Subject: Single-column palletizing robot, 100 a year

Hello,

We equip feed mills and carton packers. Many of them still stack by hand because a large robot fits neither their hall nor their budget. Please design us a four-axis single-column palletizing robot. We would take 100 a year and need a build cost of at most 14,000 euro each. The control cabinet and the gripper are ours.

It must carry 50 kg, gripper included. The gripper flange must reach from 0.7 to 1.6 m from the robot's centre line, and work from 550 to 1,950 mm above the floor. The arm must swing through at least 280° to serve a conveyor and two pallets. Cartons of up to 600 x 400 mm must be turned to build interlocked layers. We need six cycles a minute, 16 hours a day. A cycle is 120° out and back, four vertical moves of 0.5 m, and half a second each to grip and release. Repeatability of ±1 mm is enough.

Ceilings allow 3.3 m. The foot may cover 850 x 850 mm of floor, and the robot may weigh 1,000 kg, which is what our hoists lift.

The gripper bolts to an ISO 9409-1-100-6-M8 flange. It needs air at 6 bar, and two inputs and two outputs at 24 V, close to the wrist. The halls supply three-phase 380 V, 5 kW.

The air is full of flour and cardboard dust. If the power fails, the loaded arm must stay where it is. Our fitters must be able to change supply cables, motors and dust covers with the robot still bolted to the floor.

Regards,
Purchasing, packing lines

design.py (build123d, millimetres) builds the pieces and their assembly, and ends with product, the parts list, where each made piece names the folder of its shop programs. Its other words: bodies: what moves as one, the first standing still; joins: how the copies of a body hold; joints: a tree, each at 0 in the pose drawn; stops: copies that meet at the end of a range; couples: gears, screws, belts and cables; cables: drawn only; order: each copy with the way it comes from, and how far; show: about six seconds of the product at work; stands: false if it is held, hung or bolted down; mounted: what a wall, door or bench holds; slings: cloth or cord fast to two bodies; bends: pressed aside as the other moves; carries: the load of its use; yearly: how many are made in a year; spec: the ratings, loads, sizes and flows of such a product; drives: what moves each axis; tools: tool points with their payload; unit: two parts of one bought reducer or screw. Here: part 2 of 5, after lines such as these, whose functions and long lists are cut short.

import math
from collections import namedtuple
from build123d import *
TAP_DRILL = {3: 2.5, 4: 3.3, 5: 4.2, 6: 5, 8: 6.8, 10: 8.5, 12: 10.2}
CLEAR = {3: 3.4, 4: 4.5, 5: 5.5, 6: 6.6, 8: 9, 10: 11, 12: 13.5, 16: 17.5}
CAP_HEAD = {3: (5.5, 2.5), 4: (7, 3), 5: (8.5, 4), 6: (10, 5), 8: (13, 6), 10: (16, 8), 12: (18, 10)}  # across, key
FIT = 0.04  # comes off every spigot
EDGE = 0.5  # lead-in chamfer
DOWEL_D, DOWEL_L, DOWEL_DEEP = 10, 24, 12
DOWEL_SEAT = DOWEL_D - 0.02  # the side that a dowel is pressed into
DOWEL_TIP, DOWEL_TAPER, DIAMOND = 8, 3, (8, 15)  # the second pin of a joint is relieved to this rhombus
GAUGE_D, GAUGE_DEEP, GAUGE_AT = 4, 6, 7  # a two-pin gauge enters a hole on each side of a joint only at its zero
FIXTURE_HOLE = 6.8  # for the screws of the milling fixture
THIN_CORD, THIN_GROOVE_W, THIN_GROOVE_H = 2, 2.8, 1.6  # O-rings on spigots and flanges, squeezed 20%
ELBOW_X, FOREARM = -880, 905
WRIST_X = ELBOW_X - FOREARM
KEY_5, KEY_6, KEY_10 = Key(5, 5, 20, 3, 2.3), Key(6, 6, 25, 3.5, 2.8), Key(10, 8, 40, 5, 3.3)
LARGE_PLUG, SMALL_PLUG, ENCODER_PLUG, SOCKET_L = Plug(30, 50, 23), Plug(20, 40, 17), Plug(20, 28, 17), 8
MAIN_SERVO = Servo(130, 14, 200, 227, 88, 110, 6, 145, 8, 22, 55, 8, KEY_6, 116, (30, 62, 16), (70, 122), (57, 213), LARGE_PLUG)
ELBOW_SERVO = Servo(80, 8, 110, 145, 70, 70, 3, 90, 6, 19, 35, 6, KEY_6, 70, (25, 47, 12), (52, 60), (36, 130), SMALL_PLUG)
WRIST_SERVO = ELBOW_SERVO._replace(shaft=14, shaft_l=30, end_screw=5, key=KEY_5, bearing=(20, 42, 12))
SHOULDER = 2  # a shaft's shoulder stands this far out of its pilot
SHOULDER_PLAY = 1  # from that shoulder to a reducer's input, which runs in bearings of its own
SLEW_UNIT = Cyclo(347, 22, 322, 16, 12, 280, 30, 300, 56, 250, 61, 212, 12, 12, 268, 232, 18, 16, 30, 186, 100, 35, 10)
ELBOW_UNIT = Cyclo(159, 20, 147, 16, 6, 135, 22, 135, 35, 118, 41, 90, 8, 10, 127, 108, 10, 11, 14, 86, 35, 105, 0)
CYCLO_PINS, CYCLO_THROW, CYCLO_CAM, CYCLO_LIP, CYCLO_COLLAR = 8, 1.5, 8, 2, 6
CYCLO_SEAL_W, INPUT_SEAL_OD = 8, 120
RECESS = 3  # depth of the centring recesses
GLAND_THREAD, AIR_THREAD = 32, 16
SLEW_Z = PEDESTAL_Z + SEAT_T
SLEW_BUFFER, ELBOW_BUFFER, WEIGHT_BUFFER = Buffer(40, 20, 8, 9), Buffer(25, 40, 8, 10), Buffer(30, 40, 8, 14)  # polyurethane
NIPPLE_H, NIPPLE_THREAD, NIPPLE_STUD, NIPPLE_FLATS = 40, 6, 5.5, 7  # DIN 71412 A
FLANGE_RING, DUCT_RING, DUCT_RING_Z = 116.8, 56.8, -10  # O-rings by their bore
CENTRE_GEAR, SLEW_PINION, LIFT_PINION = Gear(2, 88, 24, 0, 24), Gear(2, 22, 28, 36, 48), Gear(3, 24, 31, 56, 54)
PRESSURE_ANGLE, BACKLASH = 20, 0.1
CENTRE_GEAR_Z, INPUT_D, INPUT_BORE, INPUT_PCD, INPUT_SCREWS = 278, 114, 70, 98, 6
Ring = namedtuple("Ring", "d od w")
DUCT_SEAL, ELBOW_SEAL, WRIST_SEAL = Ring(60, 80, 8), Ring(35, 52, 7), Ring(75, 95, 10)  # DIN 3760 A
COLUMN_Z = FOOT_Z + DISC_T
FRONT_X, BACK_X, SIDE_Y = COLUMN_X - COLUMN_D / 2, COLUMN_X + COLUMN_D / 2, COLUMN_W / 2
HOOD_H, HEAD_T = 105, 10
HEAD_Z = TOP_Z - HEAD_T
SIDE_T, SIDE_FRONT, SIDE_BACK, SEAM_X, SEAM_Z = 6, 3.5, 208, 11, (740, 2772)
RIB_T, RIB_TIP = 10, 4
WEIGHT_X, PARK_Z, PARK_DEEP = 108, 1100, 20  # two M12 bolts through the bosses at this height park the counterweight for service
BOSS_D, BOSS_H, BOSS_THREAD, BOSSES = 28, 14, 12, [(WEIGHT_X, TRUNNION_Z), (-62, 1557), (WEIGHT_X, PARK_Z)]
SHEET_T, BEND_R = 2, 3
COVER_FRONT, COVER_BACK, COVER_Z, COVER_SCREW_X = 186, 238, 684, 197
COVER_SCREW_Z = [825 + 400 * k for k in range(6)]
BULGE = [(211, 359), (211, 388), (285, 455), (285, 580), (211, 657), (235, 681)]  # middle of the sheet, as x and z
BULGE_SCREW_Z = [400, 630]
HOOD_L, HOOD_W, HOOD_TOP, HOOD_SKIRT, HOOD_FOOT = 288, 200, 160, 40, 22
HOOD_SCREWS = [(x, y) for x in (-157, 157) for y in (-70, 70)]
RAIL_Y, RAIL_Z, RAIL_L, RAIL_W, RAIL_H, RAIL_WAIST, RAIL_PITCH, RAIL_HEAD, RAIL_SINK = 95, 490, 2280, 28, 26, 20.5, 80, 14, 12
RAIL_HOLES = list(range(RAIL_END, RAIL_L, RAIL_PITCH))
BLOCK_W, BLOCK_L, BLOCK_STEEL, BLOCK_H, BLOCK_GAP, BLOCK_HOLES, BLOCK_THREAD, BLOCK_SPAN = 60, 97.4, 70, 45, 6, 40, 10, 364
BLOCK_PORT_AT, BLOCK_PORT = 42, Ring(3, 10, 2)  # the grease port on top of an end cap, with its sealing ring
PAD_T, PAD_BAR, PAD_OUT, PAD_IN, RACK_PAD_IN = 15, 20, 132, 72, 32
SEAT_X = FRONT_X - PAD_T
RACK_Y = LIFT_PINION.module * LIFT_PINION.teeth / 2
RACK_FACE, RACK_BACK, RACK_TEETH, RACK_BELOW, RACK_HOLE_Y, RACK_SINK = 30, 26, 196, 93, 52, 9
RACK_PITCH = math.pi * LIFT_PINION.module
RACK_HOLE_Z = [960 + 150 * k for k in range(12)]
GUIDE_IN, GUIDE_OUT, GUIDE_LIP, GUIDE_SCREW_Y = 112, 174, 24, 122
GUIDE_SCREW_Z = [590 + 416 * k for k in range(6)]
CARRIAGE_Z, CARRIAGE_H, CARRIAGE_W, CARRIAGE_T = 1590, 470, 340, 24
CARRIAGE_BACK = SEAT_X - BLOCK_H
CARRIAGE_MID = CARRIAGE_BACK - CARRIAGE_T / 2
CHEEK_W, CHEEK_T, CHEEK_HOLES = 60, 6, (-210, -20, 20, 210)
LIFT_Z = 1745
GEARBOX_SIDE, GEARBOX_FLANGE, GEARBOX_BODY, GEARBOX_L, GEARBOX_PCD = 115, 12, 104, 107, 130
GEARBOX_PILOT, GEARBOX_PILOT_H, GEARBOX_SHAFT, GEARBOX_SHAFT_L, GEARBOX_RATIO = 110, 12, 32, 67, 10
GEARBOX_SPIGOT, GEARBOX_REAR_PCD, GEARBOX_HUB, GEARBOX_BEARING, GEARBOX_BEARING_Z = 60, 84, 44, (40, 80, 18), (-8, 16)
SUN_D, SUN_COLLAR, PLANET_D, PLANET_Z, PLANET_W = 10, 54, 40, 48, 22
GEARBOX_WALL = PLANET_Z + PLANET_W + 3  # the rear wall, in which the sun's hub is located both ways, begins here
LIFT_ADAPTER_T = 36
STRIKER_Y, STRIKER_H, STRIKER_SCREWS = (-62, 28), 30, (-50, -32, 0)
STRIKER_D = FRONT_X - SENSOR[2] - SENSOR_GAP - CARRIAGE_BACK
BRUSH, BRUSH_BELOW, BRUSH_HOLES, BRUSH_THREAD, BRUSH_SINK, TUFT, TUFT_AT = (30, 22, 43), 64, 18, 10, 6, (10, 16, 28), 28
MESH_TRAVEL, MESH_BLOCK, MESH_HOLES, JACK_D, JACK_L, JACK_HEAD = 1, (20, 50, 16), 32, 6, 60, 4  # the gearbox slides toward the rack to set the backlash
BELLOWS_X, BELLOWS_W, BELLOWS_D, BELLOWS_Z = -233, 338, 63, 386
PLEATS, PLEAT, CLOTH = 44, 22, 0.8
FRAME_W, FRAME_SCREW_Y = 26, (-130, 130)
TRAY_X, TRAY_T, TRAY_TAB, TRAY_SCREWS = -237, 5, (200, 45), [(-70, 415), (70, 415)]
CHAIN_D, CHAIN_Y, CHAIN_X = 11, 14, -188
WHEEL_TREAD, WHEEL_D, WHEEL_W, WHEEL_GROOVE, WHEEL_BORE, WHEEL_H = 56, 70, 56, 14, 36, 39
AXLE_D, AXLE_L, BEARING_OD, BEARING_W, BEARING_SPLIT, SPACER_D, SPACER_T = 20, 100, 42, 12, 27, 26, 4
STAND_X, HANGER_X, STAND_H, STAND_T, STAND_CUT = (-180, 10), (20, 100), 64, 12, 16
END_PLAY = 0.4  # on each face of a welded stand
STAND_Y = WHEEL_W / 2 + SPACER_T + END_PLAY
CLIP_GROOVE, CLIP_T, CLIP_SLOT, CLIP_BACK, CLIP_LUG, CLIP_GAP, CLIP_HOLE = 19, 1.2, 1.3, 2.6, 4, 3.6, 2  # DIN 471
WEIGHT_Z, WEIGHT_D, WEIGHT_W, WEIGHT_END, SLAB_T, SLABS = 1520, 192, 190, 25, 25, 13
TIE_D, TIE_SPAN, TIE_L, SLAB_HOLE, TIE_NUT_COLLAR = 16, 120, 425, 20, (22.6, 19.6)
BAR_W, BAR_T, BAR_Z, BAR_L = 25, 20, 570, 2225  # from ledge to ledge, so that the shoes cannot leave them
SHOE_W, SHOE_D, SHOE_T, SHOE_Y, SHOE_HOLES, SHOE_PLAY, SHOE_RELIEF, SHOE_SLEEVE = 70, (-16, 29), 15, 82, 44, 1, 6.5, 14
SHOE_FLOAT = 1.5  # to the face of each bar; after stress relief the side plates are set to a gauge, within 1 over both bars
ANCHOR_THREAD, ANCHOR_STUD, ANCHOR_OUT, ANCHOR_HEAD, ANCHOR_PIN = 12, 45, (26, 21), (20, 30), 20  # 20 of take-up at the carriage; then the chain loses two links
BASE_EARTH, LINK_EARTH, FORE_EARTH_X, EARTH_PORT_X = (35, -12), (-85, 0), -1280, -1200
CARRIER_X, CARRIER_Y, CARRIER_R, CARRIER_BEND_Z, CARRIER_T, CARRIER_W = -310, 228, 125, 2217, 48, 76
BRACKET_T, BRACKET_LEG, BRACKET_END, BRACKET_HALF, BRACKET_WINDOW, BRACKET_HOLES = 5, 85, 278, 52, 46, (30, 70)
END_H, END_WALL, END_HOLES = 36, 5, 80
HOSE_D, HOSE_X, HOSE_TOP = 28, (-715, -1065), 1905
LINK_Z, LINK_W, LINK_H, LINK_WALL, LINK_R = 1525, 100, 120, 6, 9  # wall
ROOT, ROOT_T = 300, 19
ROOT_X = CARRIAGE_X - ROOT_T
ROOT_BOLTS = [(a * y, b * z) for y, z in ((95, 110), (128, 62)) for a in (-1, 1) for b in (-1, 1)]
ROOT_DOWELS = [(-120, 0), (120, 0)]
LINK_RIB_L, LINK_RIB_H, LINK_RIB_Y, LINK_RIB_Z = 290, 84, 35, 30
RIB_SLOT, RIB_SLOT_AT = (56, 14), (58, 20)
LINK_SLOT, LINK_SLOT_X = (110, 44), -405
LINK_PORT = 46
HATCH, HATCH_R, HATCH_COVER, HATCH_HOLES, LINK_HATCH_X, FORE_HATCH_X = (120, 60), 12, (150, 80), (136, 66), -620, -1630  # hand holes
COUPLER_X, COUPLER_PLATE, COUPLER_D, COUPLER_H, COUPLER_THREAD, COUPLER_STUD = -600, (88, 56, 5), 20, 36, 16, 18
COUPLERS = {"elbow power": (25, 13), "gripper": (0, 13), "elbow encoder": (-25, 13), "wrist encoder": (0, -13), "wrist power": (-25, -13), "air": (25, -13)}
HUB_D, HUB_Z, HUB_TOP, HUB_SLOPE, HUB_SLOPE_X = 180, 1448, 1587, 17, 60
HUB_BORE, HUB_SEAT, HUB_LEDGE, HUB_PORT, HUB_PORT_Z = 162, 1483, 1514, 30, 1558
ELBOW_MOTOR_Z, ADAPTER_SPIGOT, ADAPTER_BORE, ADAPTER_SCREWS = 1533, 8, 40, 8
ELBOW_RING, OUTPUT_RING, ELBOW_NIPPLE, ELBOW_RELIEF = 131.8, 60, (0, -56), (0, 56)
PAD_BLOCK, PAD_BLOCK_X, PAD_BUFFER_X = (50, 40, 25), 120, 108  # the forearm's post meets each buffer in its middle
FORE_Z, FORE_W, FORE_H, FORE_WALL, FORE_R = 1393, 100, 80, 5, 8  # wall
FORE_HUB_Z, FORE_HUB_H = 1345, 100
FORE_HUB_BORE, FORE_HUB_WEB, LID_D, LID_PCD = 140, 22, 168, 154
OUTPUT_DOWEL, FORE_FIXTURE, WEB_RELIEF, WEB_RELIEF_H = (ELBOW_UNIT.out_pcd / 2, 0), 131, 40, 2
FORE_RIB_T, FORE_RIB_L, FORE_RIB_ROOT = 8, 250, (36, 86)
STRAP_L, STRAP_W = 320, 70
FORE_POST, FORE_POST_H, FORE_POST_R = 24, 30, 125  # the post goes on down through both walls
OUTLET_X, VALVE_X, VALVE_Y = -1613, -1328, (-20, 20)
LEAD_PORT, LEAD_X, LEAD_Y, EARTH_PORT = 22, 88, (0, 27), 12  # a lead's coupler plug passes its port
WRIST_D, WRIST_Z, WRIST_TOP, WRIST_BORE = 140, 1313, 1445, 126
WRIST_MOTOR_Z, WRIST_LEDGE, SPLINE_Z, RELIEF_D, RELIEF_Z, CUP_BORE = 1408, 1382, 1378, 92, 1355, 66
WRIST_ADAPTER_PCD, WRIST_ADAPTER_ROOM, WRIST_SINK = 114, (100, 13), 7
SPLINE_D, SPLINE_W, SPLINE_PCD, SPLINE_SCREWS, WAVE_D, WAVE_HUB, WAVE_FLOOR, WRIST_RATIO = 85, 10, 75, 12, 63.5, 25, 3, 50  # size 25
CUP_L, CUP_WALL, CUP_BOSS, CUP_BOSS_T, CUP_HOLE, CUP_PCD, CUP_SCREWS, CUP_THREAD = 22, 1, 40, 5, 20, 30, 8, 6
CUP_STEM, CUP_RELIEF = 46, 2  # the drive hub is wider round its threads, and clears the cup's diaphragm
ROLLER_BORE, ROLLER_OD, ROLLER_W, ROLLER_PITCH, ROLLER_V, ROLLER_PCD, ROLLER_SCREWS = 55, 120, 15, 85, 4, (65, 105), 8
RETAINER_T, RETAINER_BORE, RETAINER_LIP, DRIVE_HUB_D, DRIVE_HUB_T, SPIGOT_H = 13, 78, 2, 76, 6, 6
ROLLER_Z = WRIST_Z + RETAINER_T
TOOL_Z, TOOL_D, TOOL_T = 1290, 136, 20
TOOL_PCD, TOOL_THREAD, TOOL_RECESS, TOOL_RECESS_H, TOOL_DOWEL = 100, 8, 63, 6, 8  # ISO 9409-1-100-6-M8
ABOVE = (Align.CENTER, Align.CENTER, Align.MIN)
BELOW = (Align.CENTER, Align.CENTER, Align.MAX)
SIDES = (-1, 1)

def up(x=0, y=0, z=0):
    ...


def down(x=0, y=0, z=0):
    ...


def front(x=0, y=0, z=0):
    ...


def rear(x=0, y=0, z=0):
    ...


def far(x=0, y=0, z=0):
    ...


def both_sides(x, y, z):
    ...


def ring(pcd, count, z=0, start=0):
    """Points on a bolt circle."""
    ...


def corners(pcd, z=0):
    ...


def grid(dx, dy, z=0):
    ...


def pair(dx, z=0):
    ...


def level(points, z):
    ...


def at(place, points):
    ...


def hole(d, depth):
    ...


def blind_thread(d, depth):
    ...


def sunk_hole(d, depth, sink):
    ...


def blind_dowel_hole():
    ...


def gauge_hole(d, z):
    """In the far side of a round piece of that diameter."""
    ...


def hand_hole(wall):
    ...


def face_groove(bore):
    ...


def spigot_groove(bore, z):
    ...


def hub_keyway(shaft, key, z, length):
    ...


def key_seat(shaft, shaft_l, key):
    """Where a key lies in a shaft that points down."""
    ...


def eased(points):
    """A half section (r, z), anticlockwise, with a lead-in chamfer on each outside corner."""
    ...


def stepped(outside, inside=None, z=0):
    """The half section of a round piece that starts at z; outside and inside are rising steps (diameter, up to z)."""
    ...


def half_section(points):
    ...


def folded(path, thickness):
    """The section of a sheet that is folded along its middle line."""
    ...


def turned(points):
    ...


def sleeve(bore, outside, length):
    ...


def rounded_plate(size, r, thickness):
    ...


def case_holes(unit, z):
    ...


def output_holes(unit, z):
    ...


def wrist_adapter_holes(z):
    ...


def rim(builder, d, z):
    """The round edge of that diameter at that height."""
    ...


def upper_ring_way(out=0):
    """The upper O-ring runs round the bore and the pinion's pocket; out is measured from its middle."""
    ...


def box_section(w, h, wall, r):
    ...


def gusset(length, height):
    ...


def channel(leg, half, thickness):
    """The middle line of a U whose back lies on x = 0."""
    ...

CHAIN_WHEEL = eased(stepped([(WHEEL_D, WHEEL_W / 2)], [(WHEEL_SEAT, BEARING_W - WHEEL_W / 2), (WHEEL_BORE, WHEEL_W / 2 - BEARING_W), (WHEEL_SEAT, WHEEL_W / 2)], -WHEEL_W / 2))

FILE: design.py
def make_chain_wheel():
    with BuildPart() as wheel:
        revolve(half_section(CHAIN_WHEEL), Axis.Z)
        with Locations([(0, 0, s * CHAIN_Y - WHEEL_GROOVE / 2) for s in SIDES]):
            add(sleeve(WHEEL_TREAD, WHEEL_D + 2, WHEEL_GROOVE), mode=Mode.SUBTRACT)
    return wheel.part


WHEEL_AXLE = eased(stepped([(AXLE_D - FIT / 2, AXLE_L / 2)], z=-AXLE_L / 2))
CLIP_Y = STAND_Y + STAND_T + END_PLAY
CLIP_GROOVES = (-CLIP_Y - CLIP_SLOT, CLIP_Y)


def make_wheel_axle():
    with BuildPart() as axle:
        revolve(half_section(WHEEL_AXLE), Axis.Z)
        with Locations([(0, 0, z) for z in CLIP_GROOVES]):
            add(sleeve(CLIP_GROOVE, AXLE_D + 2, CLIP_SLOT), mode=Mode.SUBTRACT)
    return axle.part


def weight_plate(thickness, tie_hole):
    with BuildPart() as plate:
        with BuildSketch():
            RectangleRounded(WEIGHT_D, WEIGHT_W, 8)
            with Locations(pair(TIE_SPAN)):
                Circle(tie_hole / 2, mode=Mode.SUBTRACT)
        extrude(amount=thickness)
    return plate.part


def make_weight_slab():
    return weight_plate(SLAB_T, SLAB_HOLE)


WEIGHT_ANCHORS = [(0, s * CHAIN_Y, WEIGHT_END) for s in SIDES]


def make_weight_end_plate():
    with BuildPart() as plate:
        add(weight_plate(WEIGHT_END, CLEAR[TIE_D]))
        with Locations(WEIGHT_ANCHORS):
            hole(ANCHOR_THREAD, WEIGHT_END)
        with Locations(grid(SHOE_HOLES, 2 * SHOE_Y, WEIGHT_END)):
            hole(8, WEIGHT_END)
        with Locations(both_sides(0, WEIGHT_W / 2, WEIGHT_END / 2)):
            hole(CLEAR[BOSS_THREAD], PARK_DEEP)
    return plate.part


SHOE_NOTCH = SIDE_Y - SIDE_T - BAR_T - SHOE_FLOAT - SHOE_Y


def shoe_outline():
    with BuildSketch() as outline:
        with Locations((0, sum(SHOE_D) / 2)):
            RectangleRounded(SHOE_W, SHOE_D[1] - SHOE_D[0], 4)
        with Locations((0, SHOE_NOTCH)):
            Rectangle(BAR_W + 2 * SHOE_PLAY, BAR_W, align=(Align.CENTER, Align.MIN), mode=Mode.SUBTRACT)
    return outline.sketch


def make_guide_shoe():
    with BuildPart() as shoe:
        extrude(shoe_outline(), SHOE_T)
        with Locations(at(up(0, SHOE_NOTCH), pair(BAR_W + 2 * SHOE_PLAY, SHOE_T))):
            hole(SHOE_RELIEF, SHOE_T)
        with Locations(pair(SHOE_HOLES, SHOE_T)):
            hole(SHOE_SLEEVE, SHOE_T)
    return shoe.part


# Covers

REAR_COVER_FOLD = channel(COVER_BACK - COVER_FRONT, SIDE_Y + SHEET_T, SHEET_T)


def make_rear_cover():
    with BuildPart() as cover:
        extrude(folded(REAR_COVER_FOLD, SHEET_T), HEAD_Z - COVER_Z - 1, dir=(0, 0, 1))
        with Locations([p for z in COVER_SCREW_Z for p in both_sides(COVER_SCREW_X - COVER_BACK, SIDE_Y + SHEET_T, z - COVER_Z)]):
            hole(CLEAR[6], SHEET_T)
    return cover.part


BULGE_FOLD = [(x - COVER_FRONT, z - COLUMN_Z) for x, z in BULGE]


def make_motor_cover():
    with BuildPart() as cover:
        extrude(folded(BULGE_FOLD, SHEET_T), SIDE_Y, both=True)
    return cover.part


def make_motor_cover_side():
    edge = [(x + SHEET_T, y) for x, y in BULGE_FOLD]
    with BuildPart() as side:
        with BuildSketch():
            Polygon((0, edge[0][1]), *edge, (0, edge[-1][1]), align=None)
        extrude(amount=SHEET_T)
        with Locations([(COVER_SCREW_X - COVER_FRONT, z - COLUMN_Z, SHEET_T) for z in BULGE_SCREW_Z]):
            hole(CLEAR[6], SHEET_T)
    return side.part


def hood_outline(inset):
    half = [(HOOD_L / 2 - inset, inset), (HOOD_L / 2 - inset, HOOD_SKIRT), (HOOD_TOP / 2, HOOD_H - inset)]
    return half + [(-x, y) for x, y in half[::-1]]


HOOD_FOLD = [(HOOD_L / 2 + HOOD_FOOT, SHEET_T / 2), *hood_outline(SHEET_T / 2), (-HOOD_L / 2 - HOOD_FOOT, SHEET_T / 2)]


def make_hood():
    with BuildPart() as hood:
        extrude(folded(HOOD_FOLD, SHEET_T), HOOD_W / 2 - SHEET_T, both=True)
        with Locations([far(x, SHEET_T, y) for x, y in HOOD_SCREWS]):
            hole(CLEAR[6], SHEET_T)
    return hood.part


def make_hood_side():
    with BuildPart() as side:
        with BuildSketch() as outline:
            Polygon(*hood_outline(0), align=None)
            fillet(outline.vertices().filter_by_position(Axis.Y, 1, HOOD_H), BEND_R + SHEET_T)
        extrude(amount=SHEET_T)
    return side.part


GUIDE_FOLD = [(-SHEET_T / 2, GUIDE_IN), (-SHEET_T / 2, GUIDE_OUT - SHEET_T / 2), (-GUIDE_LIP, GUIDE_OUT - SHEET_T / 2)]
GUIDE_Z = RAIL_Z + RAIL_L / 2


def make_bellows_guide():
    with BuildPart() as guide:
        extrude(folded(GUIDE_FOLD, SHEET_T), GUIDE_Z - BELLOWS_Z - 1, both=True)
        with Locations([rear(0, GUIDE_SCREW_Y, z - GUIDE_Z) for z in GUIDE_SCREW_Z]):
            hole(CLEAR[5], SHEET_T)
    return guide.part


TRAY_FOLD = [(TRAY_X - FRONT_X, -TRAY_T / 2), (-TRAY_T / 2, -TRAY_T / 2), (-TRAY_T / 2, TRAY_TAB[1])]


def make_bellows_tray():
    with BuildPart() as tray:
        extrude(folded(TRAY_FOLD, TRAY_T), TRAY_TAB[0] / 2, both=True)
        with Locations((-PAD_T, 0)):
            Box(SEAT_X - TRAY_X, TRAY_T, 2 * GUIDE_OUT, align=(Align.MAX, Align.MAX, Align.CENTER))
        with Locations([rear(0, z - BELLOWS_Z, y) for y, z in TRAY_SCREWS]):
            hole(CLEAR[6], TRAY_T)
        with Locations([far(CARRIAGE_MID - FRONT_X, 0, y) for y in FRAME_SCREW_Y]):
            hole(5, TRAY_T)
    return tray.part


def u_outline(inset, wall):
    """A U that opens toward +x, with its outermost front on x = 0."""
    half = BELLOWS_W / 2 - inset
    one = [(inset, -half), (BELLOWS_D, -half), (BELLOWS_D, wall - half), (inset + wall, wall - half)]
    return one + [(x, -y) for x, y in one[::-1]]


def make_bellows_frame():
    with BuildPart() as frame:
        with BuildSketch():
            Polygon(*u_outline(0, FRAME_W), align=None)
        extrude(amount=SHEET_T)
        with Locations([(CARRIAGE_MID - BELLOWS_X, y, SHEET_T) for y in FRAME_SCREW_Y]):
            hole(CLEAR[5], SHEET_T)
    return frame.part


def bracket_fold(wall_y):
    return [(BRACKET_END - wall_y, -BRACKET_T / 2), (BRACKET_T / 2, -BRACKET_T / 2), (BRACKET_T / 2, -BRACKET_LEG)]


COLUMN_BRACKET_FOLD, CARRIAGE_BRACKET_FOLD = bracket_fold(SIDE_Y), bracket_fold(CARRIAGE_W / 2 + CHEEK_T)


def carrier_bracket(fold, offset, tail):
    """A shelf for one end of the cable carrier; its wall screws lie offset from the carrier's middle."""
    with BuildPart() as bracket:
        extrude(Pos(0, 0, -BRACKET_HALF) * folded(fold, BRACKET_T), BRACKET_HALF + offset + tail, dir=(0, 0, 1))
        with Locations(far(fold[0][0] + CARRIER_Y - BRACKET_END) * Rot(0, 0, 90)):
            hole(BRACKET_WINDOW, BRACKET_T)
            with Locations(pair(END_HOLES)):
                hole(5, BRACKET_T)
        with Locations([front(0, -h, offset) for h in BRACKET_HOLES]):
            hole(CLEAR[6], BRACKET_T)
    return bracket.part


def make_column_bracket():
    return carrier_bracket(COLUMN_BRACKET_FOLD, 0, BRACKET_HALF)


def make_carriage_bracket():
    return carrier_bracket(CARRIAGE_BRACKET_FOLD, CARRIAGE_MID - CARRIER_X, CHEEK_W / 2)


# Carriage

BLOCK_SCREWS = [(x + u, y + v) for x, y, _ in grid(2 * RAIL_Y, BLOCK_SPAN) for u, v, _ in grid(BLOCK_HOLES, BLOCK_HOLES)]
STRIKER_HOLES = [(-y, s * (CARRIAGE_H - STRIKER_H) / 2) for s in SIDES for y in STRIKER_SCREWS]
CARRIAGE_SINK = 8.5
BLOCK_DATUMS = [(RAIL_Y - (BLOCK_W + DOWEL_D) / 2, s * BLOCK_SPAN / 2) for s in SIDES]  # two pins lie against the near blocks' sides
BLOCK_NIPPLES = grid(2 * RAIL_Y, BLOCK_SPAN + 2 * BLOCK_PORT_AT, CARRIAGE_T)


def make_carriage_plate():
    with BuildPart() as plate:
        Box(CARRIAGE_W, CARRIAGE_H, CARRIAGE_T, align=ABOVE)
        with BuildSketch(), Locations((0, LIFT_Z - CARRIAGE_Z)):
            SlotCenterToCenter(MESH_TRAVEL, GEARBOX_PILOT)
        extrude(amount=CARRIAGE_T, mode=Mode.SUBTRACT)
        chamfer(plate.faces().sort_by(Axis.Z)[-1].inner_wires().edges(), EDGE)
        with Locations((0, LIFT_Z - CARRIAGE_Z, CARRIAGE_T)):
            with Locations(corners(GEARBOX_PCD)):
                hole(8, CARRIAGE_T)
            with Locations([(RAIL_Y, s * MESH_HOLES / 2) for s in SIDES]):
                blind_thread(6, 12)
            with Locations(at(up(0, -BRUSH_BELOW), pair(BRUSH_HOLES))):
                sunk_hole(5, CARRIAGE_T, BRUSH_SINK)
        with Locations(BLOCK_NIPPLES):
            hole(NIPPLE_THREAD, 10)
            hole(TAP_DRILL[NIPPLE_THREAD], CARRIAGE_T)
        with Locations([down(x, y) for x, y in BLOCK_DATUMS]):
            blind_dowel_hole()
        with Locations(level(BLOCK_SCREWS + STRIKER_HOLES, CARRIAGE_T)):
            sunk_hole(8, CARRIAGE_T, CARRIAGE_SINK)
        with Locations((0, LINK_Z - CARRIAGE_Z, CARRIAGE_T)):
            with Locations(ROOT_BOLTS):
                hole(12, CARRIAGE_T)
            with Locations(ROOT_DOWELS):
                blind_dowel_hole()
        with Locations([side(s * CARRIAGE_W / 2, h, CARRIAGE_T / 2) for s, side in zip(SIDES, (front, rear)) for h in CHEEK_HOLES]):
            blind_thread(6, 12)
        with Locations([p for y in FRAME_SCREW_Y for p in both_sides(y, CARRIAGE_H / 2, CARRIAGE_T / 2)]):
            blind_thread(5, 10)
    return plate.part


def make_mesh_block():
    """Its jack screw pushes the gearbox toward the rack, and then backs it against the teeth's thrust."""
    width, _, height = MESH_BLOCK
    with BuildPart() as block:
        Box(*MESH_BLOCK, align=ABOVE)
        with Locations([(0, s * MESH_HOLES / 2, height) for s in SIDES]):
            hole(CLEAR[6], height)
        with Locations(rear(width / 2, 0, height / 2)):
            hole(JACK_D, width)
    return block.part


def make_carriage_cheek():
    with BuildPart() as cheek:
        with BuildSketch():
            RectangleRounded(CHEEK_W, CARRIAGE_H, 3)
        extrude(amount=CHEEK_T)
        with Locations([(0, h, CHEEK_T) for h in CHEEK_HOLES]):
            hole(CLEAR[6], CHEEK_T)
    return cheek.part


STRIKER_ANCHORS = [(CHAIN_X - CARRIAGE_BACK, s * CHAIN_Y, STRIKER_H) for s in SIDES]


def make_striker_block():
    """Trips the overtravel switch and meets the shock absorber; the upper one holds the chains, and the lubricator feeds up through the lower one."""
    with BuildPart() as block:
        with Locations((0, STRIKER_Y[0])):
            Box(STRIKER_D, STRIKER_Y[1] - STRIKER_Y[0], STRIKER_H, align=Align.MIN)
        with Locations(STRIKER_ANCHORS):
            hole(ANCHOR_THREAD, STRIKER_H)
        with Locations([front(0, y, STRIKER_H / 2) for y in STRIKER_SCREWS]):
            blind_thread(8, 17)
    return block.part


LIFT_ADAPTER_SINK = 14


def make_lift_adapter():
    with BuildPart() as adapter:
        with BuildSketch():
            RectangleRounded(MAIN_SERVO.side, MAIN_SERVO.side, 6)
        extrude(amount=LIFT_ADAPTER_T)
        with Locations((0, 0, LIFT_ADAPTER_T)):
            hole(GEARBOX_SPIGOT, LIFT_ADAPTER_T)
            hole(MAIN_SERVO.pilot, MAIN_SERVO.pilot_h + 1)
            with Locations(ring(GEARBOX_REAR_PCD, 4)):
                sunk_hole(6, LIFT_ADAPTER_T, LIFT_ADAPTER_SINK)
            with Locations(corners(MAIN_SERVO.pcd)):
                blind_thread(8, 19)
        chamfer(rim(adapter, MAIN_SERVO.pilot, LIFT_ADAPTER_T) + rim(adapter, GEARBOX_SPIGOT, 0), EDGE)
    return adapter.part


# Inner link

def make_root_plate():
    with BuildPart() as plate:
        with BuildSketch():
            RectangleRounded(ROOT, ROOT, 10)
        extrude(amount=ROOT_T)
        with Locations(level(ROOT_BOLTS, ROOT_T)):
            hole(CLEAR[12], ROOT_T)
        with Locations(level(ROOT_DOWELS, ROOT_T)):
            hole(DOWEL_D, ROOT_T)
        with Locations((*LINK_EARTH, ROOT_T)):
            blind_thread(5, 8)
    return plate.part


def cope_start(hub, width):
    """From a hub's axis to the sawn end of the tube that is coped round it, which keeps a land of 2."""
    return math.ceil(math.sqrt((hub / 2) ** 2 - (width / 2 - 2) ** 2))


LINK_ENDS = (cope_start(HUB_D, LINK_W), ROOT_X - ELBOW_X)


def make_link_tube():
    with BuildPart() as tube:
        extrude(rear(LINK_ENDS[0]) * box_section(LINK_W, LINK_H, LINK_WALL, LINK_R), LINK_ENDS[1] - LINK_ENDS[0])
        Cylinder(HUB_D / 2, LINK_H, mode=Mode.SUBTRACT)
        with Locations((HOSE_X[0] - ELBOW_X, 0, LINK_H / 2)):
            hole(GLAND_THREAD, LINK_WALL)
        with Locations(far(CARRIER_X - ELBOW_X, LINK_W / 2)):
            hole(LINK_PORT, LINK_WALL)
        with Locations(far(LINK_HATCH_X - ELBOW_X, LINK_W / 2)):
            hand_hole(LINK_WALL)
        with BuildSketch(Plane.XY.offset(LINK_H / 2)), Locations((LINK_SLOT_X - ELBOW_X, 0)):
            SlotOverall(*LINK_SLOT)
        extrude(amount=-LINK_WALL, mode=Mode.SUBTRACT)
    return tube.part


def make_hatch_cover():
    with BuildPart() as cover:
        add(rounded_plate(HATCH_COVER, 6, SHEET_T))
        with Locations(grid(*HATCH_HOLES, SHEET_T)):
            hole(CLEAR[4], SHEET_T)
    return cover.part


def make_coupler_plate():
    """Behind the link's hand hole, where the carrier's leads end and those of the elbow and its hose begin."""
    thickness = COUPLER_PLATE[2]
    with BuildPart() as plate:
        Box(*COUPLER_PLATE, align=BELOW)
        with Locations(*COUPLERS.values()):
            hole(COUPLER_THREAD, thickness)
    return plate.part


def make_link_rib():
    return gusset(LINK_RIB_L, LINK_RIB_H)


def make_top_rib():
    with BuildPart() as rib:
        add(make_link_rib())
        with BuildSketch(), Locations(RIB_SLOT_AT):
            SlotOverall(*RIB_SLOT)
        extrude(amount=RIB_T, both=True, mode=Mode.SUBTRACT)
    return rib.part


HUB_H = HUB_TOP - HUB_Z
ELBOW_HUB = eased(stepped([(HUB_D, HUB_H)], [(HUB_BORE, HUB_SEAT - HUB_Z), (ELBOW_UNIT.pilot, HUB_LEDGE - HUB_Z), (HUB_BORE, HUB_H)]))
HUB_FIXTURE = ring(ELBOW_UNIT.pcd, 4, HUB_LEDGE - HUB_Z, 180 / ADAPTER_SCREWS)


def make_elbow_hub():
    with BuildPart() as hub:
        revolve(half_section(ELBOW_HUB), Axis.Z)
        with Locations(Location((HUB_SLOPE_X, 0, HUB_H), (0, -HUB_SLOPE, 0))):
            Box(2 * HUB_D, 2 * HUB_D, HUB_H, align=ABOVE, mode=Mode.SUBTRACT)
        with Locations(at(down(z=HUB_SEAT - HUB_Z), case_holes(ELBOW_UNIT, 0))):
            blind_thread(6, 12)
        with Locations(ring(ELBOW_UNIT.pcd, ADAPTER_SCREWS, HUB_LEDGE - HUB_Z)):
            blind_thread(6, 14)
        with Locations(HUB_FIXTURE):
            hole(FIXTURE_HOLE, HUB_LEDGE - HUB_SEAT)
        with Locations(rear(HUB_D / 2, 0, HUB_PORT_Z - HUB_Z)):
            hole(HUB_PORT, HUB_D - HUB_BORE)
        gauge_hole(HUB_D, GAUGE_AT)
    return hub.part


ADAPTER_T = ELBOW_MOTOR_Z - HUB_LEDGE
ELBOW_ADAPTER = eased(stepped([(ELBOW_UNIT.pilot - FIT, 0), (ELBOW_UNIT.od, ADAPTER_T)],
                              [(ELBOW_SEAL.od, ELBOW_SEAL.w - ADAPTER_SPIGOT), (ADAPTER_BORE, ADAPTER_T - ELBOW_SERVO.pilot_h - 1), (ELBOW_SERVO.pilot, ADAPTER_T)], -ADAPTER_SPIGOT))


def make_elbow_adapter():
    with BuildPart() as adapter:
        revolve(half_section(ELBOW_ADAPTER), Axis.Z)
        spigot_groove(ELBOW_RING, -ADAPTER_SPIGOT / 2)
        with Locations(ring(ELBOW_UNIT.pcd, ADAPTER_SCREWS, ADAPTER_T)):
            hole(CLEAR[6], ADAPTER_T)
        with Locations(corners(ELBOW_SERVO.pcd, ADAPTER_T)):
            blind_thread(6, 14)
        with Locations(level([ELBOW_NIPPLE, ELBOW_RELIEF], ADAPTER_T)):
            hole(NIPPLE_THREAD, 14)
            hole(TAP_DRILL[NIPPLE_THREAD], ADAPTER_T + ADAPTER_SPIGOT)
    return adapter.part


def make_elbow_stop():
    with BuildPart() as block:
        Box(*PAD_BLOCK)
        with Locations(both_sides(PAD_BUFFER_X - PAD_BLOCK_X, PAD_BLOCK[1] / 2, 0)):
            blind_thread(ELBOW_BUFFER.thread, ELBOW_BUFFER.stud + 2)
    return block.part


# Forearm and wrist

FORE_WEB_Z = FORE_HUB_H - RECESS - FORE_HUB_WEB
FORE_SEAT_Z = FORE_HUB_H - RECESS
FOREARM_HUB = eased(stepped([(HUB_D, FORE_HUB_H)], [(LID_D, RECESS), (FORE_HUB_BORE, FORE_WEB_Z), (0, FORE_SEAT_Z - WEB_RELIEF_H), (WEB_RELIEF, FORE_SEAT_Z), (ELBOW_UNIT.out_d, FORE_HUB_H)]))


def make_forearm_hub():
    """Its closed web and an O-ring inside the bolt circle shut the reducer's grease in."""
    with BuildPart() as hub:
        revolve(half_section(FOREARM_HUB), Axis.Z)
        with Locations((0, 0, FORE_SEAT_Z)):
            face_groove(OUTPUT_RING)
        with Locations(output_holes(ELBOW_UNIT, FORE_SEAT_Z)):
            hole(CLEAR[10], FORE_HUB_WEB)
        with Locations((*OUTPUT_DOWEL, FORE_SEAT_Z)):
            hole(DOWEL_SEAT, DOWEL_DEEP)
        with Locations(pair(FORE_FIXTURE, FORE_HUB_H)):
            hole(FIXTURE_HOLE, RECESS + FORE_HUB_WEB)
        with Locations(at(down(z=RECESS), corners(LID_PCD))):
            blind_thread(4, 8)
        gauge_hole(HUB_D, FORE_HUB_H - GAUGE_AT)
    return hub.part


def make_hub_lid():
    with BuildPart() as lid:
        Cylinder((LID_D - 1) / 2, SHEET_T, align=ABOVE)
        with Locations(corners(LID_PCD, SHEET_T)):
            hole(CLEAR[4], SHEET_T)
    return lid.part


FORE_ENDS = (cope_start(WRIST_D, FORE_W), FOREARM - cope_start(HUB_D, FORE_W))


def make_forearm_tube():
    with BuildPart() as tube:
        extrude(rear(FORE_ENDS[0]) * box_section(FORE_W, FORE_H, FORE_WALL, FORE_R), FORE_ENDS[1] - FORE_ENDS[0])
        for x, d in ((0, WRIST_D), (FOREARM, HUB_D)):
            with Locations((x, 0)):
                Cylinder(d / 2, FORE_H, mode=Mode.SUBTRACT)
        with Locations([(x - WRIST_X, 0, FORE_H / 2) for x in (HOSE_X[1], OUTLET_X)]):
            hole(GLAND_THREAD, FORE_WALL)
        with Locations([(LEAD_X, y, FORE_H / 2) for y in LEAD_Y]):
            hole(LEAD_PORT, FORE_WALL)
        with Locations([(VALVE_X - WRIST_X, y, FORE_H / 2) for y in VALVE_Y]):
            hole(5, FORE_WALL)  # M5, for the gripper's valve
        with Locations((FOREARM - FORE_POST_R, 0, FORE_H / 2)):
            hole(FORE_POST, FORE_H)
        with Locations(down(FORE_HATCH_X - WRIST_X, 0, -FORE_H / 2)):
            hand_hole(FORE_WALL)
        for x, d in ((EARTH_PORT_X, EARTH_PORT), (FORE_EARTH_X, 5)):
            with Locations(far(x - WRIST_X, FORE_W / 2)):
                hole(d, FORE_WALL)
    return tube.part


def make_forearm_rib():
    root_x, root_y = FORE_RIB_ROOT
    with BuildPart() as rib:
        with BuildSketch():
            Polygon((-FORE_RIB_L, FORE_W / 2), (-root_x, FORE_W / 2), (-root_x, root_y), (-FORE_RIB_L, FORE_W / 2 + RIB_TIP), align=None)
            Circle(HUB_D / 2, mode=Mode.SUBTRACT)
        extrude(amount=FORE_RIB_T / 2, both=True)
    return rib.part


def make_forearm_strap():
    with BuildPart() as strap:
        with BuildSketch():
            Rectangle(STRAP_L, STRAP_W, align=(Align.MAX, Align.CENTER))
            Circle(HUB_D / 2, mode=Mode.SUBTRACT)
        extrude(amount=FORE_RIB_T)
    return strap.part


def make_forearm_post():
    with BuildPart() as post:
        Cylinder(FORE_POST / 2, FORE_H + FORE_POST_H, align=ABOVE)
    return post.part


WRIST_HOUSING = eased(stepped([(WRIST_D, WRIST_TOP - WRIST_Z)], [(d, z - WRIST_Z) for d, z in (
    (ROLLER_OD, ROLLER_Z + ROLLER_W), (RELIEF_D, RELIEF_Z), (CUP_BORE, SPLINE_Z), (SPLINE_D, WRIST_LEDGE), (WRIST_BORE, WRIST_TOP))]))


def make_wrist_housing():
    ledge = WRIST_LEDGE - WRIST_Z
    with BuildPart() as housing:
        revolve(half_section(WRIST_HOUSING), Axis.Z)
        with Locations(ring(ROLLER_PCD[1], ROLLER_SCREWS, ledge)):
            sunk_hole(5, ledge, WRIST_SINK)
        with Locations(wrist_adapter_holes(ledge)):
            blind_thread(5, 11)
        with Locations(ring(SPLINE_PCD, SPLINE_SCREWS, SPLINE_Z - WRIST_Z)):
            blind_thread(4, 8)
        gauge_hole(WRIST_D, GAUGE_AT)
    return housing.part


WRIST_ADAPTER_T = WRIST_MOTOR_Z - WRIST_LEDGE
WRIST_ADAPTER = eased(stepped([(WRIST_BORE - FIT, WRIST_ADAPTER_T)], [WRIST_ADAPTER_ROOM, (WRIST_SERVO.pilot, WRIST_ADAPTER_T)]))


def make_wrist_adapter():
    with BuildPart() as adapter:
        revolve(half_section(WRIST_ADAPTER), Axis.Z)
        with Locations(wrist_adapter_holes(WRIST_ADAPTER_T)):
            hole(CLEAR[5], WRIST_ADAPTER_T)
        with Locations(corners(WRIST_SERVO.pcd, WRIST_ADAPTER_T)):
            hole(6, WRIST_ADAPTER_T)
    return adapter.part


DRIVE_HUB_H = SPLINE_Z - CUP_L - ROLLER_Z - ROLLER_W
DRIVE_HUB = eased(stepped([(ROLLER_BORE - FIT / 2, 0), (DRIVE_HUB_D, DRIVE_HUB_T), (CUP_STEM, DRIVE_HUB_H - CUP_RELIEF), (CUP_BOSS, DRIVE_HUB_H),
                           (CUP_HOLE - FIT / 2, DRIVE_HUB_H + RECESS)], z=-SPIGOT_H))


def make_drive_hub():
    with BuildPart() as hub:
        revolve(half_section(DRIVE_HUB), Axis.Z)
        with Locations(ring(ROLLER_PCD[0], ROLLER_SCREWS, DRIVE_HUB_T)):
            hole(CLEAR[5], DRIVE_HUB_T)
        with Locations(ring(CUP_PCD, CUP_SCREWS, DRIVE_HUB_H)):
            blind_thread(CUP_THREAD, 13)
    return hub.part


SEAL_RETAINER = eased(stepped([(ROLLER_OD - FIT, RETAINER_T)], [(RETAINER_BORE, RETAINER_LIP), (WRIST_SEAL.od, RETAINER_T)]))


def make_seal_retainer():
    with BuildPart() as retainer:
        revolve(half_section(SEAL_RETAINER), Axis.Z)
        spigot_groove(FLANGE_RING, RETAINER_T / 2)
        with Locations(ring(ROLLER_PCD[1], ROLLER_SCREWS, RETAINER_T)):
            blind_thread(5, 7.5)
    return retainer.part


TOOL_NECK = ROLLER_Z - TOOL_Z

TOOL_FLANGE = eased(stepped([(TOOL_D, TOOL_T), (WRIST_SEAL.d, TOOL_NECK), (ROLLER_BORE - FIT / 2, TOOL_NECK + SPIGOT_H)], [(TOOL_RECESS, TOOL_RECESS_H), (0, TOOL_NECK + SPIGOT_H)]))


def make_tool_flange():
    with BuildPart() as flange:
        revolve(half_section(TOOL_FLANGE), Axis.Z)
        with Locations(ring(TOOL_PCD, 6, TOOL_T, 30)):
            hole(TOOL_THREAD, TOOL_T)
        with Locations((TOOL_PCD / 2, 0, TOOL_T)):
            hole(TOOL_DOWEL, TOOL_T)
        with Locations(ring(ROLLER_PCD[0], ROLLER_SCREWS, TOOL_NECK)):
            blind_thread(5, 11)
        gauge_hole(TOOL_D, TOOL_T - GAUGE_AT)
    return flange.part


# Bought servos: case, stator, rotor, two bearings, brake and encoder

def servo_stack(s):
    """Heights of the front bearing, the stator, the brake and the rear bearing."""
    return 2, s.bearing[2] + 6, round(0.68 * s.body), s.body - s.bearing[2] - 2


def corner_flutes(side, pcd, screw):
    """Room along a square case for the heads of its flange screws."""
    notch = CAP_HEAD[screw][0] / 2 + 1.5
    with BuildSketch() as flutes, PolarLocations(0, 4):
        with Locations((pcd / math.sqrt(8) - notch,) * 2):
            RectangleRounded(side, side, notch, align=Align.MIN)
    return flutes.sketch


def servo_case(s):
    shaft, seat, width = s.bearing
    first, _, _, last = servo_stack(s)
    with BuildPart() as case:
        with BuildSketch():
            RectangleRounded(s.side, s.side, s.screw)
        extrude(amount=s.body)
        extrude(Pos(0, 0, s.flange) * corner_flutes(s.side, s.pcd, s.screw), s.body, mode=Mode.SUBTRACT)
        Cylinder(s.cap / 2, s.length, align=ABOVE)
        chamfer(case.edges().group_by(Axis.Z)[-1], 3)
        Cylinder((s.pilot - FIT) / 2, s.pilot_h, align=BELOW)
        for (r, z), plug in ((s.power, s.plug), (s.signal, ENCODER_PLUG)):
            with Locations(rear(0, 0, z)):
                Box(plug.d, plug.d, r, align=ABOVE)
                Cylinder(plug.thread / 2, r + SOCKET_L, align=ABOVE)
        room = [(shaft + 0.2, first), (seat, first + width), (s.bore, last), (seat, last + width), (shaft + 2, s.body), (s.cap - 8, s.length - 5)]
        revolve(half_section(stepped(room, z=-s.pilot_h)), Axis.Z, mode=Mode.SUBTRACT)
        with Locations(corners(s.pcd, s.flange)):
            hole(CLEAR[s.screw], s.flange)
    return case.part


def servo_stator(s):
    _, low, brake, _ = servo_stack(s)
    return turned(stepped([(s.bore - 8, low + 8), (s.bore, brake - 12), (s.bore - 8, brake - 4)], [(round(0.6 * s.bore) + 1, brake - 4)], low))


def servo_rotor(s):
    _, low, brake, _ = servo_stack(s)
    steps = [(s.shaft, -s.pilot_h - SHOULDER), (s.bearing[0], low + 8), (round(0.6 * s.bore), brake - 12), (s.bearing[0], s.body - 1), (9, s.body + 12)]
    with BuildPart() as rotor:
        revolve(half_section(eased(stepped(steps, z=-s.shaft_l))), Axis.Z)
        with Locations(key_seat(s.shaft, s.shaft_l, s.key)):
            add(parallel_key(s.key), mode=Mode.SUBTRACT)
        with Locations(down(z=-s.shaft_l)):
            hole(s.end_screw, 2.5 * s.end_screw)
    return rotor.part


def unit_bearing(bore, outside, width):
    """A bearing inside a bought unit, with the gap between its rings showing on both faces."""
    third = (outside - bore) / 3
    with BuildPart() as bearing:
        add(sleeve(bore + FIT, outside, width))
        with Locations((0, 0, 0), (0, 0, width - 1)):
            add(sleeve(bore + third, outside - third, 1), mode=Mode.SUBTRACT)
    return bearing.part


def servo_brake(s):
    _, _, low, top = servo_stack(s)
    return turned(stepped([(s.bore - 10, low + 3), (s.bore - 20, low + 6), (s.bore - 10, top)], [(s.bearing[0] + 0.2, top)], low))


def servo_encoder(s):
    return turned(stepped([(s.cap - 24, s.body + 14), (s.cap - 14, s.body + 16)], [(10, s.body + 13), (0, s.body + 16)], s.body))


def angled_plug(plug):
    with BuildPart() as shell:
        Cylinder(plug.d / 2, plug.length, align=ABOVE)
        chamfer(shell.edges().group_by(Axis.Z)[-1], 1.5)
        with Locations(rear(0, 0, plug.length - plug.d / 2)):
            Cylinder(0.35 * plug.d, plug.d, align=ABOVE)
        with Locations(down()):
            hole(plug.thread, SOCKET_L + 2)
    return shell.part


def parallel_key(key):
    with BuildPart() as bar:
        with BuildSketch():
            SlotOverall(key.length, key.w, rotation=90)
        extrude(amount=key.h)
    return bar.part


# Bought reducers; their teeth are drawn as smooth faces

def cyclo_stack(u):
    """Heights of the lower main bearing, the two discs and the upper main bearing."""
    low = CYCLO_LIP - u.depth
    return low, *(low + u.bearing_w + 1 + k * (u.disc_w + 1) for k in range(3))


def cyclo_case(u):
    _, first, _, upper = cyclo_stack(u)
    inside = [(u.bore, first - 1), (u.bore - 8, upper), (u.bore, u.neck_h)]
    with BuildPart() as case:
        revolve(half_section(eased(stepped([(u.pilot - FIT, 0), (u.od, u.flange), (u.neck, u.neck_h)], inside, -u.depth - u.skirt))), Axis.Z)
        with Locations(case_holes(u, u.flange)):
            hole(CLEAR[u.screw], u.flange)
    return case.part


def make_elbow_reducer_case():
    with BuildPart() as case:
        add(cyclo_case(ELBOW_UNIT))
        spigot_groove(ELBOW_RING, -ELBOW_UNIT.depth / 4)
    return case.part


def cyclo_carrier(u, dowel):
    low, first, _, upper = cyclo_stack(u)
    bore = u.shaft + FIT
    seal_seat = [(INPUT_SEAL_OD, CYCLO_SEAL_W + 1 - u.depth - u.skirt)] if u.skirt else []
    with BuildPart() as carrier:
        revolve(half_section(stepped([(u.frame + CYCLO_COLLAR, low), (u.frame, first - 1)], seal_seat + [(bore, first - 1)], -u.depth - u.skirt)), Axis.Z)
        with Locations(ring(u.pin_pcd, CYCLO_PINS, first - 1)):
            Cylinder(u.pin / 2, upper - first + 1, align=ABOVE)
        revolve(half_section(eased(stepped([(u.frame, upper + u.bearing_w), (u.out_d - FIT, u.out_h)], [(bore, u.out_h)], upper))), Axis.Z)
        with Locations(output_holes(u, u.out_h)):
            hole(u.out_screw, 2 * u.out_screw + 2)
        with Locations((*dowel, u.out_h)):
            hole(DOWEL_D, DOWEL_DEEP + 1)
    return carrier.part


def cyclo_disc(u):
    with BuildPart() as disc:
        add(sleeve(u.shaft + 2 * CYCLO_CAM + 0.2, u.bore - 8.4, u.disc_w))
        with Locations(ring(u.pin_pcd + 2 * CYCLO_THROW, CYCLO_PINS, u.disc_w)):
            hole(u.pin + 2 * CYCLO_THROW, u.disc_w)
    return disc.part


def cyclo_seal(shaft, seat):
    """Drawn free: its lip is stretched over the shaft."""
    return lip_seal(Ring(shaft - 0.14 * (seat - shaft), seat + 0.2, CYCLO_SEAL_W))


def cyclo_cams(u):
    _, first, _, upper = cyclo_stack(u)
    return [(u.shaft, first - 0.9), (u.shaft + 2 * CYCLO_CAM, upper - 0.1)]


INPUT_H = CENTRE_GEAR_Z + RECESS - SLEW_Z


def make_slew_reducer_input():
    u = SLEW_UNIT
    with BuildPart() as shaft:
        revolve(half_section(eased(stepped(cyclo_cams(u) + [(u.shaft, u.out_h + 2), (INPUT_D - FIT, INPUT_H)], [(INPUT_BORE, INPUT_H)], -u.depth - u.skirt))), Axis.Z)
        with Locations(ring(INPUT_PCD, INPUT_SCREWS, INPUT_H)):
            hole(6, 14)
    return shaft.part


def make_elbow_reducer_input():
    u, s = ELBOW_UNIT, ELBOW_SERVO
    mouth = HUB_SEAT - ELBOW_MOTOR_Z + s.pilot_h + SHOULDER + SHOULDER_PLAY
    with BuildPart() as shaft:
        revolve(half_section(eased(stepped(cyclo_cams(u) + [(u.shaft, u.neck_h)], [(s.shaft, mouth + s.shaft_l), (0, u.neck_h)], mouth))), Axis.Z)
        hub_keyway(s.shaft, s.key, mouth, s.shaft_l)
    return shaft.part


def make_lift_gearbox_case():
    shaft, seat, width = GEARBOX_BEARING
    room = [(shaft + 0.2, GEARBOX_BEARING_Z[0]), (seat, GEARBOX_BEARING_Z[1] + width), (SUN_D + 2 * PLANET_D, GEARBOX_WALL), (GEARBOX_HUB + FIT, GEARBOX_L + RECESS)]
    with BuildPart() as case:
        with BuildSketch():
            RectangleRounded(GEARBOX_SIDE, GEARBOX_SIDE, 8)
        extrude(amount=GEARBOX_FLANGE)
        Box(GEARBOX_BODY, GEARBOX_BODY, GEARBOX_L, align=ABOVE)
        extrude(Pos(0, 0, GEARBOX_FLANGE) * corner_flutes(GEARBOX_SIDE, GEARBOX_PCD, 8), GEARBOX_L, mode=Mode.SUBTRACT)
        revolve(half_section(stepped([(GEARBOX_PILOT - FIT, 0), (GEARBOX_SPIGOT - FIT, GEARBOX_L + RECESS)], z=-GEARBOX_PILOT_H)), Axis.Z)
        revolve(half_section(stepped(room, z=-GEARBOX_PILOT_H)), Axis.Z, mode=Mode.SUBTRACT)
        with Locations(corners(GEARBOX_PCD, GEARBOX_FLANGE)):
            hole(CLEAR[8], GEARBOX_FLANGE)
        with Locations(ring(GEARBOX_REAR_PCD, 4, GEARBOX_L)):
            hole(6, 16)
    return case.part


def make_lift_gearbox_output():
    steps = [(GEARBOX_SHAFT, -GEARBOX_PILOT_H - SHOULDER), (GEARBOX_BEARING[0], GEARBOX_BEARING_Z[1] + GEARBOX_BEARING[2] + 0.1), (SUN_D + PLANET_D + 20, PLANET_Z)]
    with BuildPart() as carrier:
        revolve(half_section(eased(stepped(steps, z=-GEARBOX_SHAFT_L))), Axis.Z)
        with Locations(ring(SUN_D + PLANET_D, 3, PLANET_Z)):
            Cylinder(PLANET_D / 2 - 0.2, PLANET_W, align=ABOVE)
        with Locations(key_seat(GEARBOX_SHAFT, GEARBOX_SHAFT_L, KEY_10)):
            add(parallel_key(KEY_10), mode=Mode.SUBTRACT)
        with Locations(down(z=-GEARBOX_SHAFT_L)):
            hole(8, 20)
    return carrier.part


def make_lift_gearbox_sun():
    s, flange = MAIN_SERVO, GEARBOX_L + LIFT_ADAPTER_T - SHOULDER_PLAY
    floor, mouth = flange - s.shaft_l - 1, flange - s.pilot_h - SHOULDER
    hub = [(SUN_COLLAR, GEARBOX_WALL - FIT), (GEARBOX_HUB, GEARBOX_L + RECESS + FIT), (SUN_COLLAR, mouth)]
    with BuildPart() as sun:
        revolve(half_section(eased(stepped([(SUN_D, PLANET_Z + PLANET_W + 1), *hub], [(0, floor), (s.shaft, mouth)], PLANET_Z + 1))), Axis.Z)
        hub_keyway(s.shaft, s.key, floor, mouth - floor)
    return sun.part


def make_circular_spline():
    with BuildPart() as spline:
        revolve(half_section(eased(stepped([(SPLINE_D - FIT, SPLINE_W)], [(WAVE_D + 0.2, SPLINE_W)]))), Axis.Z)
        with Locations(ring(SPLINE_PCD, SPLINE_SCREWS, SPLINE_W)):
            hole(CLEAR[4], SPLINE_W)
    return spline.part


def make_flexspline():
    r, floor = WAVE_D / 2 - 0.2, EDGE - CUP_L
    with BuildPart() as cup:
        revolve(half_section([(CUP_HOLE / 2, -CUP_L), (CUP_BOSS / 2, -CUP_L), (CUP_BOSS / 2, floor), (r, floor), (r, SPLINE_W), (r - CUP_WALL, SPLINE_W),
                              (r - CUP_WALL, floor + CUP_WALL), (CUP_BOSS / 2, floor + CUP_WALL), (CUP_BOSS / 2, CUP_BOSS_T - CUP_L), (CUP_HOLE / 2, CUP_BOSS_T - CUP_L)]), Axis.Z)
        with Locations(ring(CUP_PCD, CUP_SCREWS, CUP_BOSS_T - CUP_L)):
            hole(CLEAR[CUP_THREAD], CUP_BOSS_T)
    return cup.part


def make_wave_generator():
    s = WRIST_SERVO
    top = s.shaft_l - s.pilot_h - SHOULDER
    outside = [(WAVE_HUB, 0), (WAVE_D - 2 * CUP_WALL - 0.6, SPLINE_W), (WAVE_HUB, top)]
    with BuildPart() as plug:
        revolve(half_section(eased(stepped(outside, [(CLEAR[s.end_screw], 0), (s.shaft, top)], -WAVE_FLOOR))), Axis.Z)
        hub_keyway(s.shaft, s.key, 0, top)
    return plug.part


def roller_ring(edge_r, track_r, pcd):
    """One ring of the crossed roller bearing; the rollers are the ridge on the inner one."""
    mid = ROLLER_W / 2
    with BuildPart() as race:
        revolve(half_section([(edge_r, 0), (track_r, 0), (track_r, mid - ROLLER_V), (track_r + ROLLER_V, mid), (track_r, mid + ROLLER_V), (track_r, ROLLER_W), (edge_r, ROLLER_W)]), Axis.Z)
        with Locations(ring(pcd, ROLLER_SCREWS, ROLLER_W)):
            hole(CLEAR[5], ROLLER_W)
    return race.part


# Bought guides, rack and bellows

def rail_section(play):
    w, n, h = RAIL_W / 2 + play, RAIL_WAIST / 2 + play, RAIL_H + play
    half = [(w, 0), (w, 12), (n, 15), (n, 18), (w, 21), (w, h - 1), (w - 1, h)]
    with BuildSketch(Plane.XZ) as section:
        Polygon(*half, *[(-x, z) for x, z in half[::-1]], align=None)
    return section.sketch


def make_rail():
    with BuildPart() as rail:
        extrude(rail_section(0), RAIL_L, dir=(0, 1, 0))
        with Locations([(0, h, RAIL_H) for h in RAIL_HOLES]):
            hole(CLEAR[8], RAIL_H)
            hole(RAIL_HEAD, RAIL_SINK)
    return rail.part


def make_rail_block():
    with BuildPart() as block:
        with Locations((0, 0, BLOCK_GAP)):
            Box(BLOCK_W, BLOCK_STEEL, BLOCK_H - BLOCK_GAP, align=ABOVE)
            Box(BLOCK_W - 2, BLOCK_L, BLOCK_H - BLOCK_GAP - BLOCK_PORT.w, align=ABOVE)
        with Locations((0, BLOCK_PORT_AT, BLOCK_H)):
            Cylinder(BLOCK_PORT.od / 2, BLOCK_PORT.w, align=BELOW)
            hole(BLOCK_PORT.d, BLOCK_H)
        extrude(rail_section(0.05), BLOCK_L, both=True, mode=Mode.SUBTRACT)
        with Locations(grid(BLOCK_HOLES, BLOCK_HOLES, BLOCK_H)):
            hole(8, BLOCK_THREAD)
    return block.part


RACK_Z = LIFT_Z - RACK_BELOW * RACK_PITCH


def make_rack():
    m, slope = LIFT_PINION.module, math.tan(math.radians(PRESSURE_ANGLE))
    root, length = -1.25 * m, RACK_TEETH * RACK_PITCH
    tooth = [(h, s * (RACK_PITCH / 4 - h * slope)) for s, h in ((-1, root), (-1, m), (1, m), (1, root))]
    teeth = [(h, (k + 0.5) * RACK_PITCH + y) for k in range(RACK_TEETH) for h, y in tooth]
    with BuildPart() as rack:
        with BuildSketch():
            Polygon((-RACK_BACK, 0), (root, 0), *teeth, (root, length), (-RACK_BACK, length), align=None)
        extrude(amount=RACK_FACE)
        with Locations([(RACK_Y - RACK_HOLE_Y, z - RACK_Z, RACK_FACE) for z in RACK_HOLE_Z]):
            sunk_hole(8, RACK_FACE, RACK_SINK)
    return rack.part


def bellows(length):
    folds = [Wire.make_polygon(level(u_outline(PLEAT * (k % 2), CLOTH), length * k / (2 * PLEATS))) for k in range(2 * PLEATS + 1)]
    with BuildPart() as cover:
        loft([Face(fold) for fold in folds], ruled=True, clean=False)
    return cover.part


# Bought fittings

def lip_seal(seal):
    r, h, w = seal.d / 2, (seal.od - seal.d) / 2, seal.w
    shape = [(0.2, 0), (0.95, 0), (1, 0.1), (1, 1), (0.75, 1), (0.75, 0.3), (0.35, 0.3), (0.35, 0.9), (0.2, 0.95), (0, 0.7), (0.2, 0.3)]
    return turned([(r + a * h, b * w) for a, b in shape])


def o_ring(bore, cord):
    with BuildPart() as seal:
        Torus((bore + cord) / 2, cord / 2)
    return seal.part


def studded(d, height, thread, stud, bore=0):
    """A round fitting that stands on z = 0 with its thread below."""
    return turned(eased(stepped([(thread, 0), (d, height)], [(bore, height)], -stud)))


def make_upper_o_ring():
    way = upper_ring_way().wire()
    with BuildPart() as seal:
        with BuildSketch(Plane(way @ 0, z_dir=way % 0)):
            Circle(THIN_CORD / 2)
        sweep(path=way)
    return seal.part


def make_dowel():
    """Its shank is pressed in below z = 0; its head is ground smaller, and tapers."""
    head, top = (DOWEL_D - FIT) / 2, DOWEL_L - DOWEL_DEEP
    return turned([(0, -DOWEL_DEEP), (DOWEL_D / 2 - EDGE, -DOWEL_DEEP), (DOWEL_D / 2, EDGE - DOWEL_DEEP), (DOWEL_D / 2, 0),
                   (head, 0), (head, top - DOWEL_TAPER), (DOWEL_TIP / 2, top), (0, top)])


def make_diamond_pin():
    """Locates along y only; its x points to the joint's round pin or spigot."""
    with BuildPart() as pin:
        add(make_dowel())
        with BuildSketch():
            Circle(DOWEL_D)
            Polygon(*[p for s in SIDES for p in ((s * DIAMOND[0] / 2, 0), (0, s * DIAMOND[1] / 2))], align=None, mode=Mode.SUBTRACT)
        extrude(amount=DOWEL_L, mode=Mode.SUBTRACT)
    return pin.part
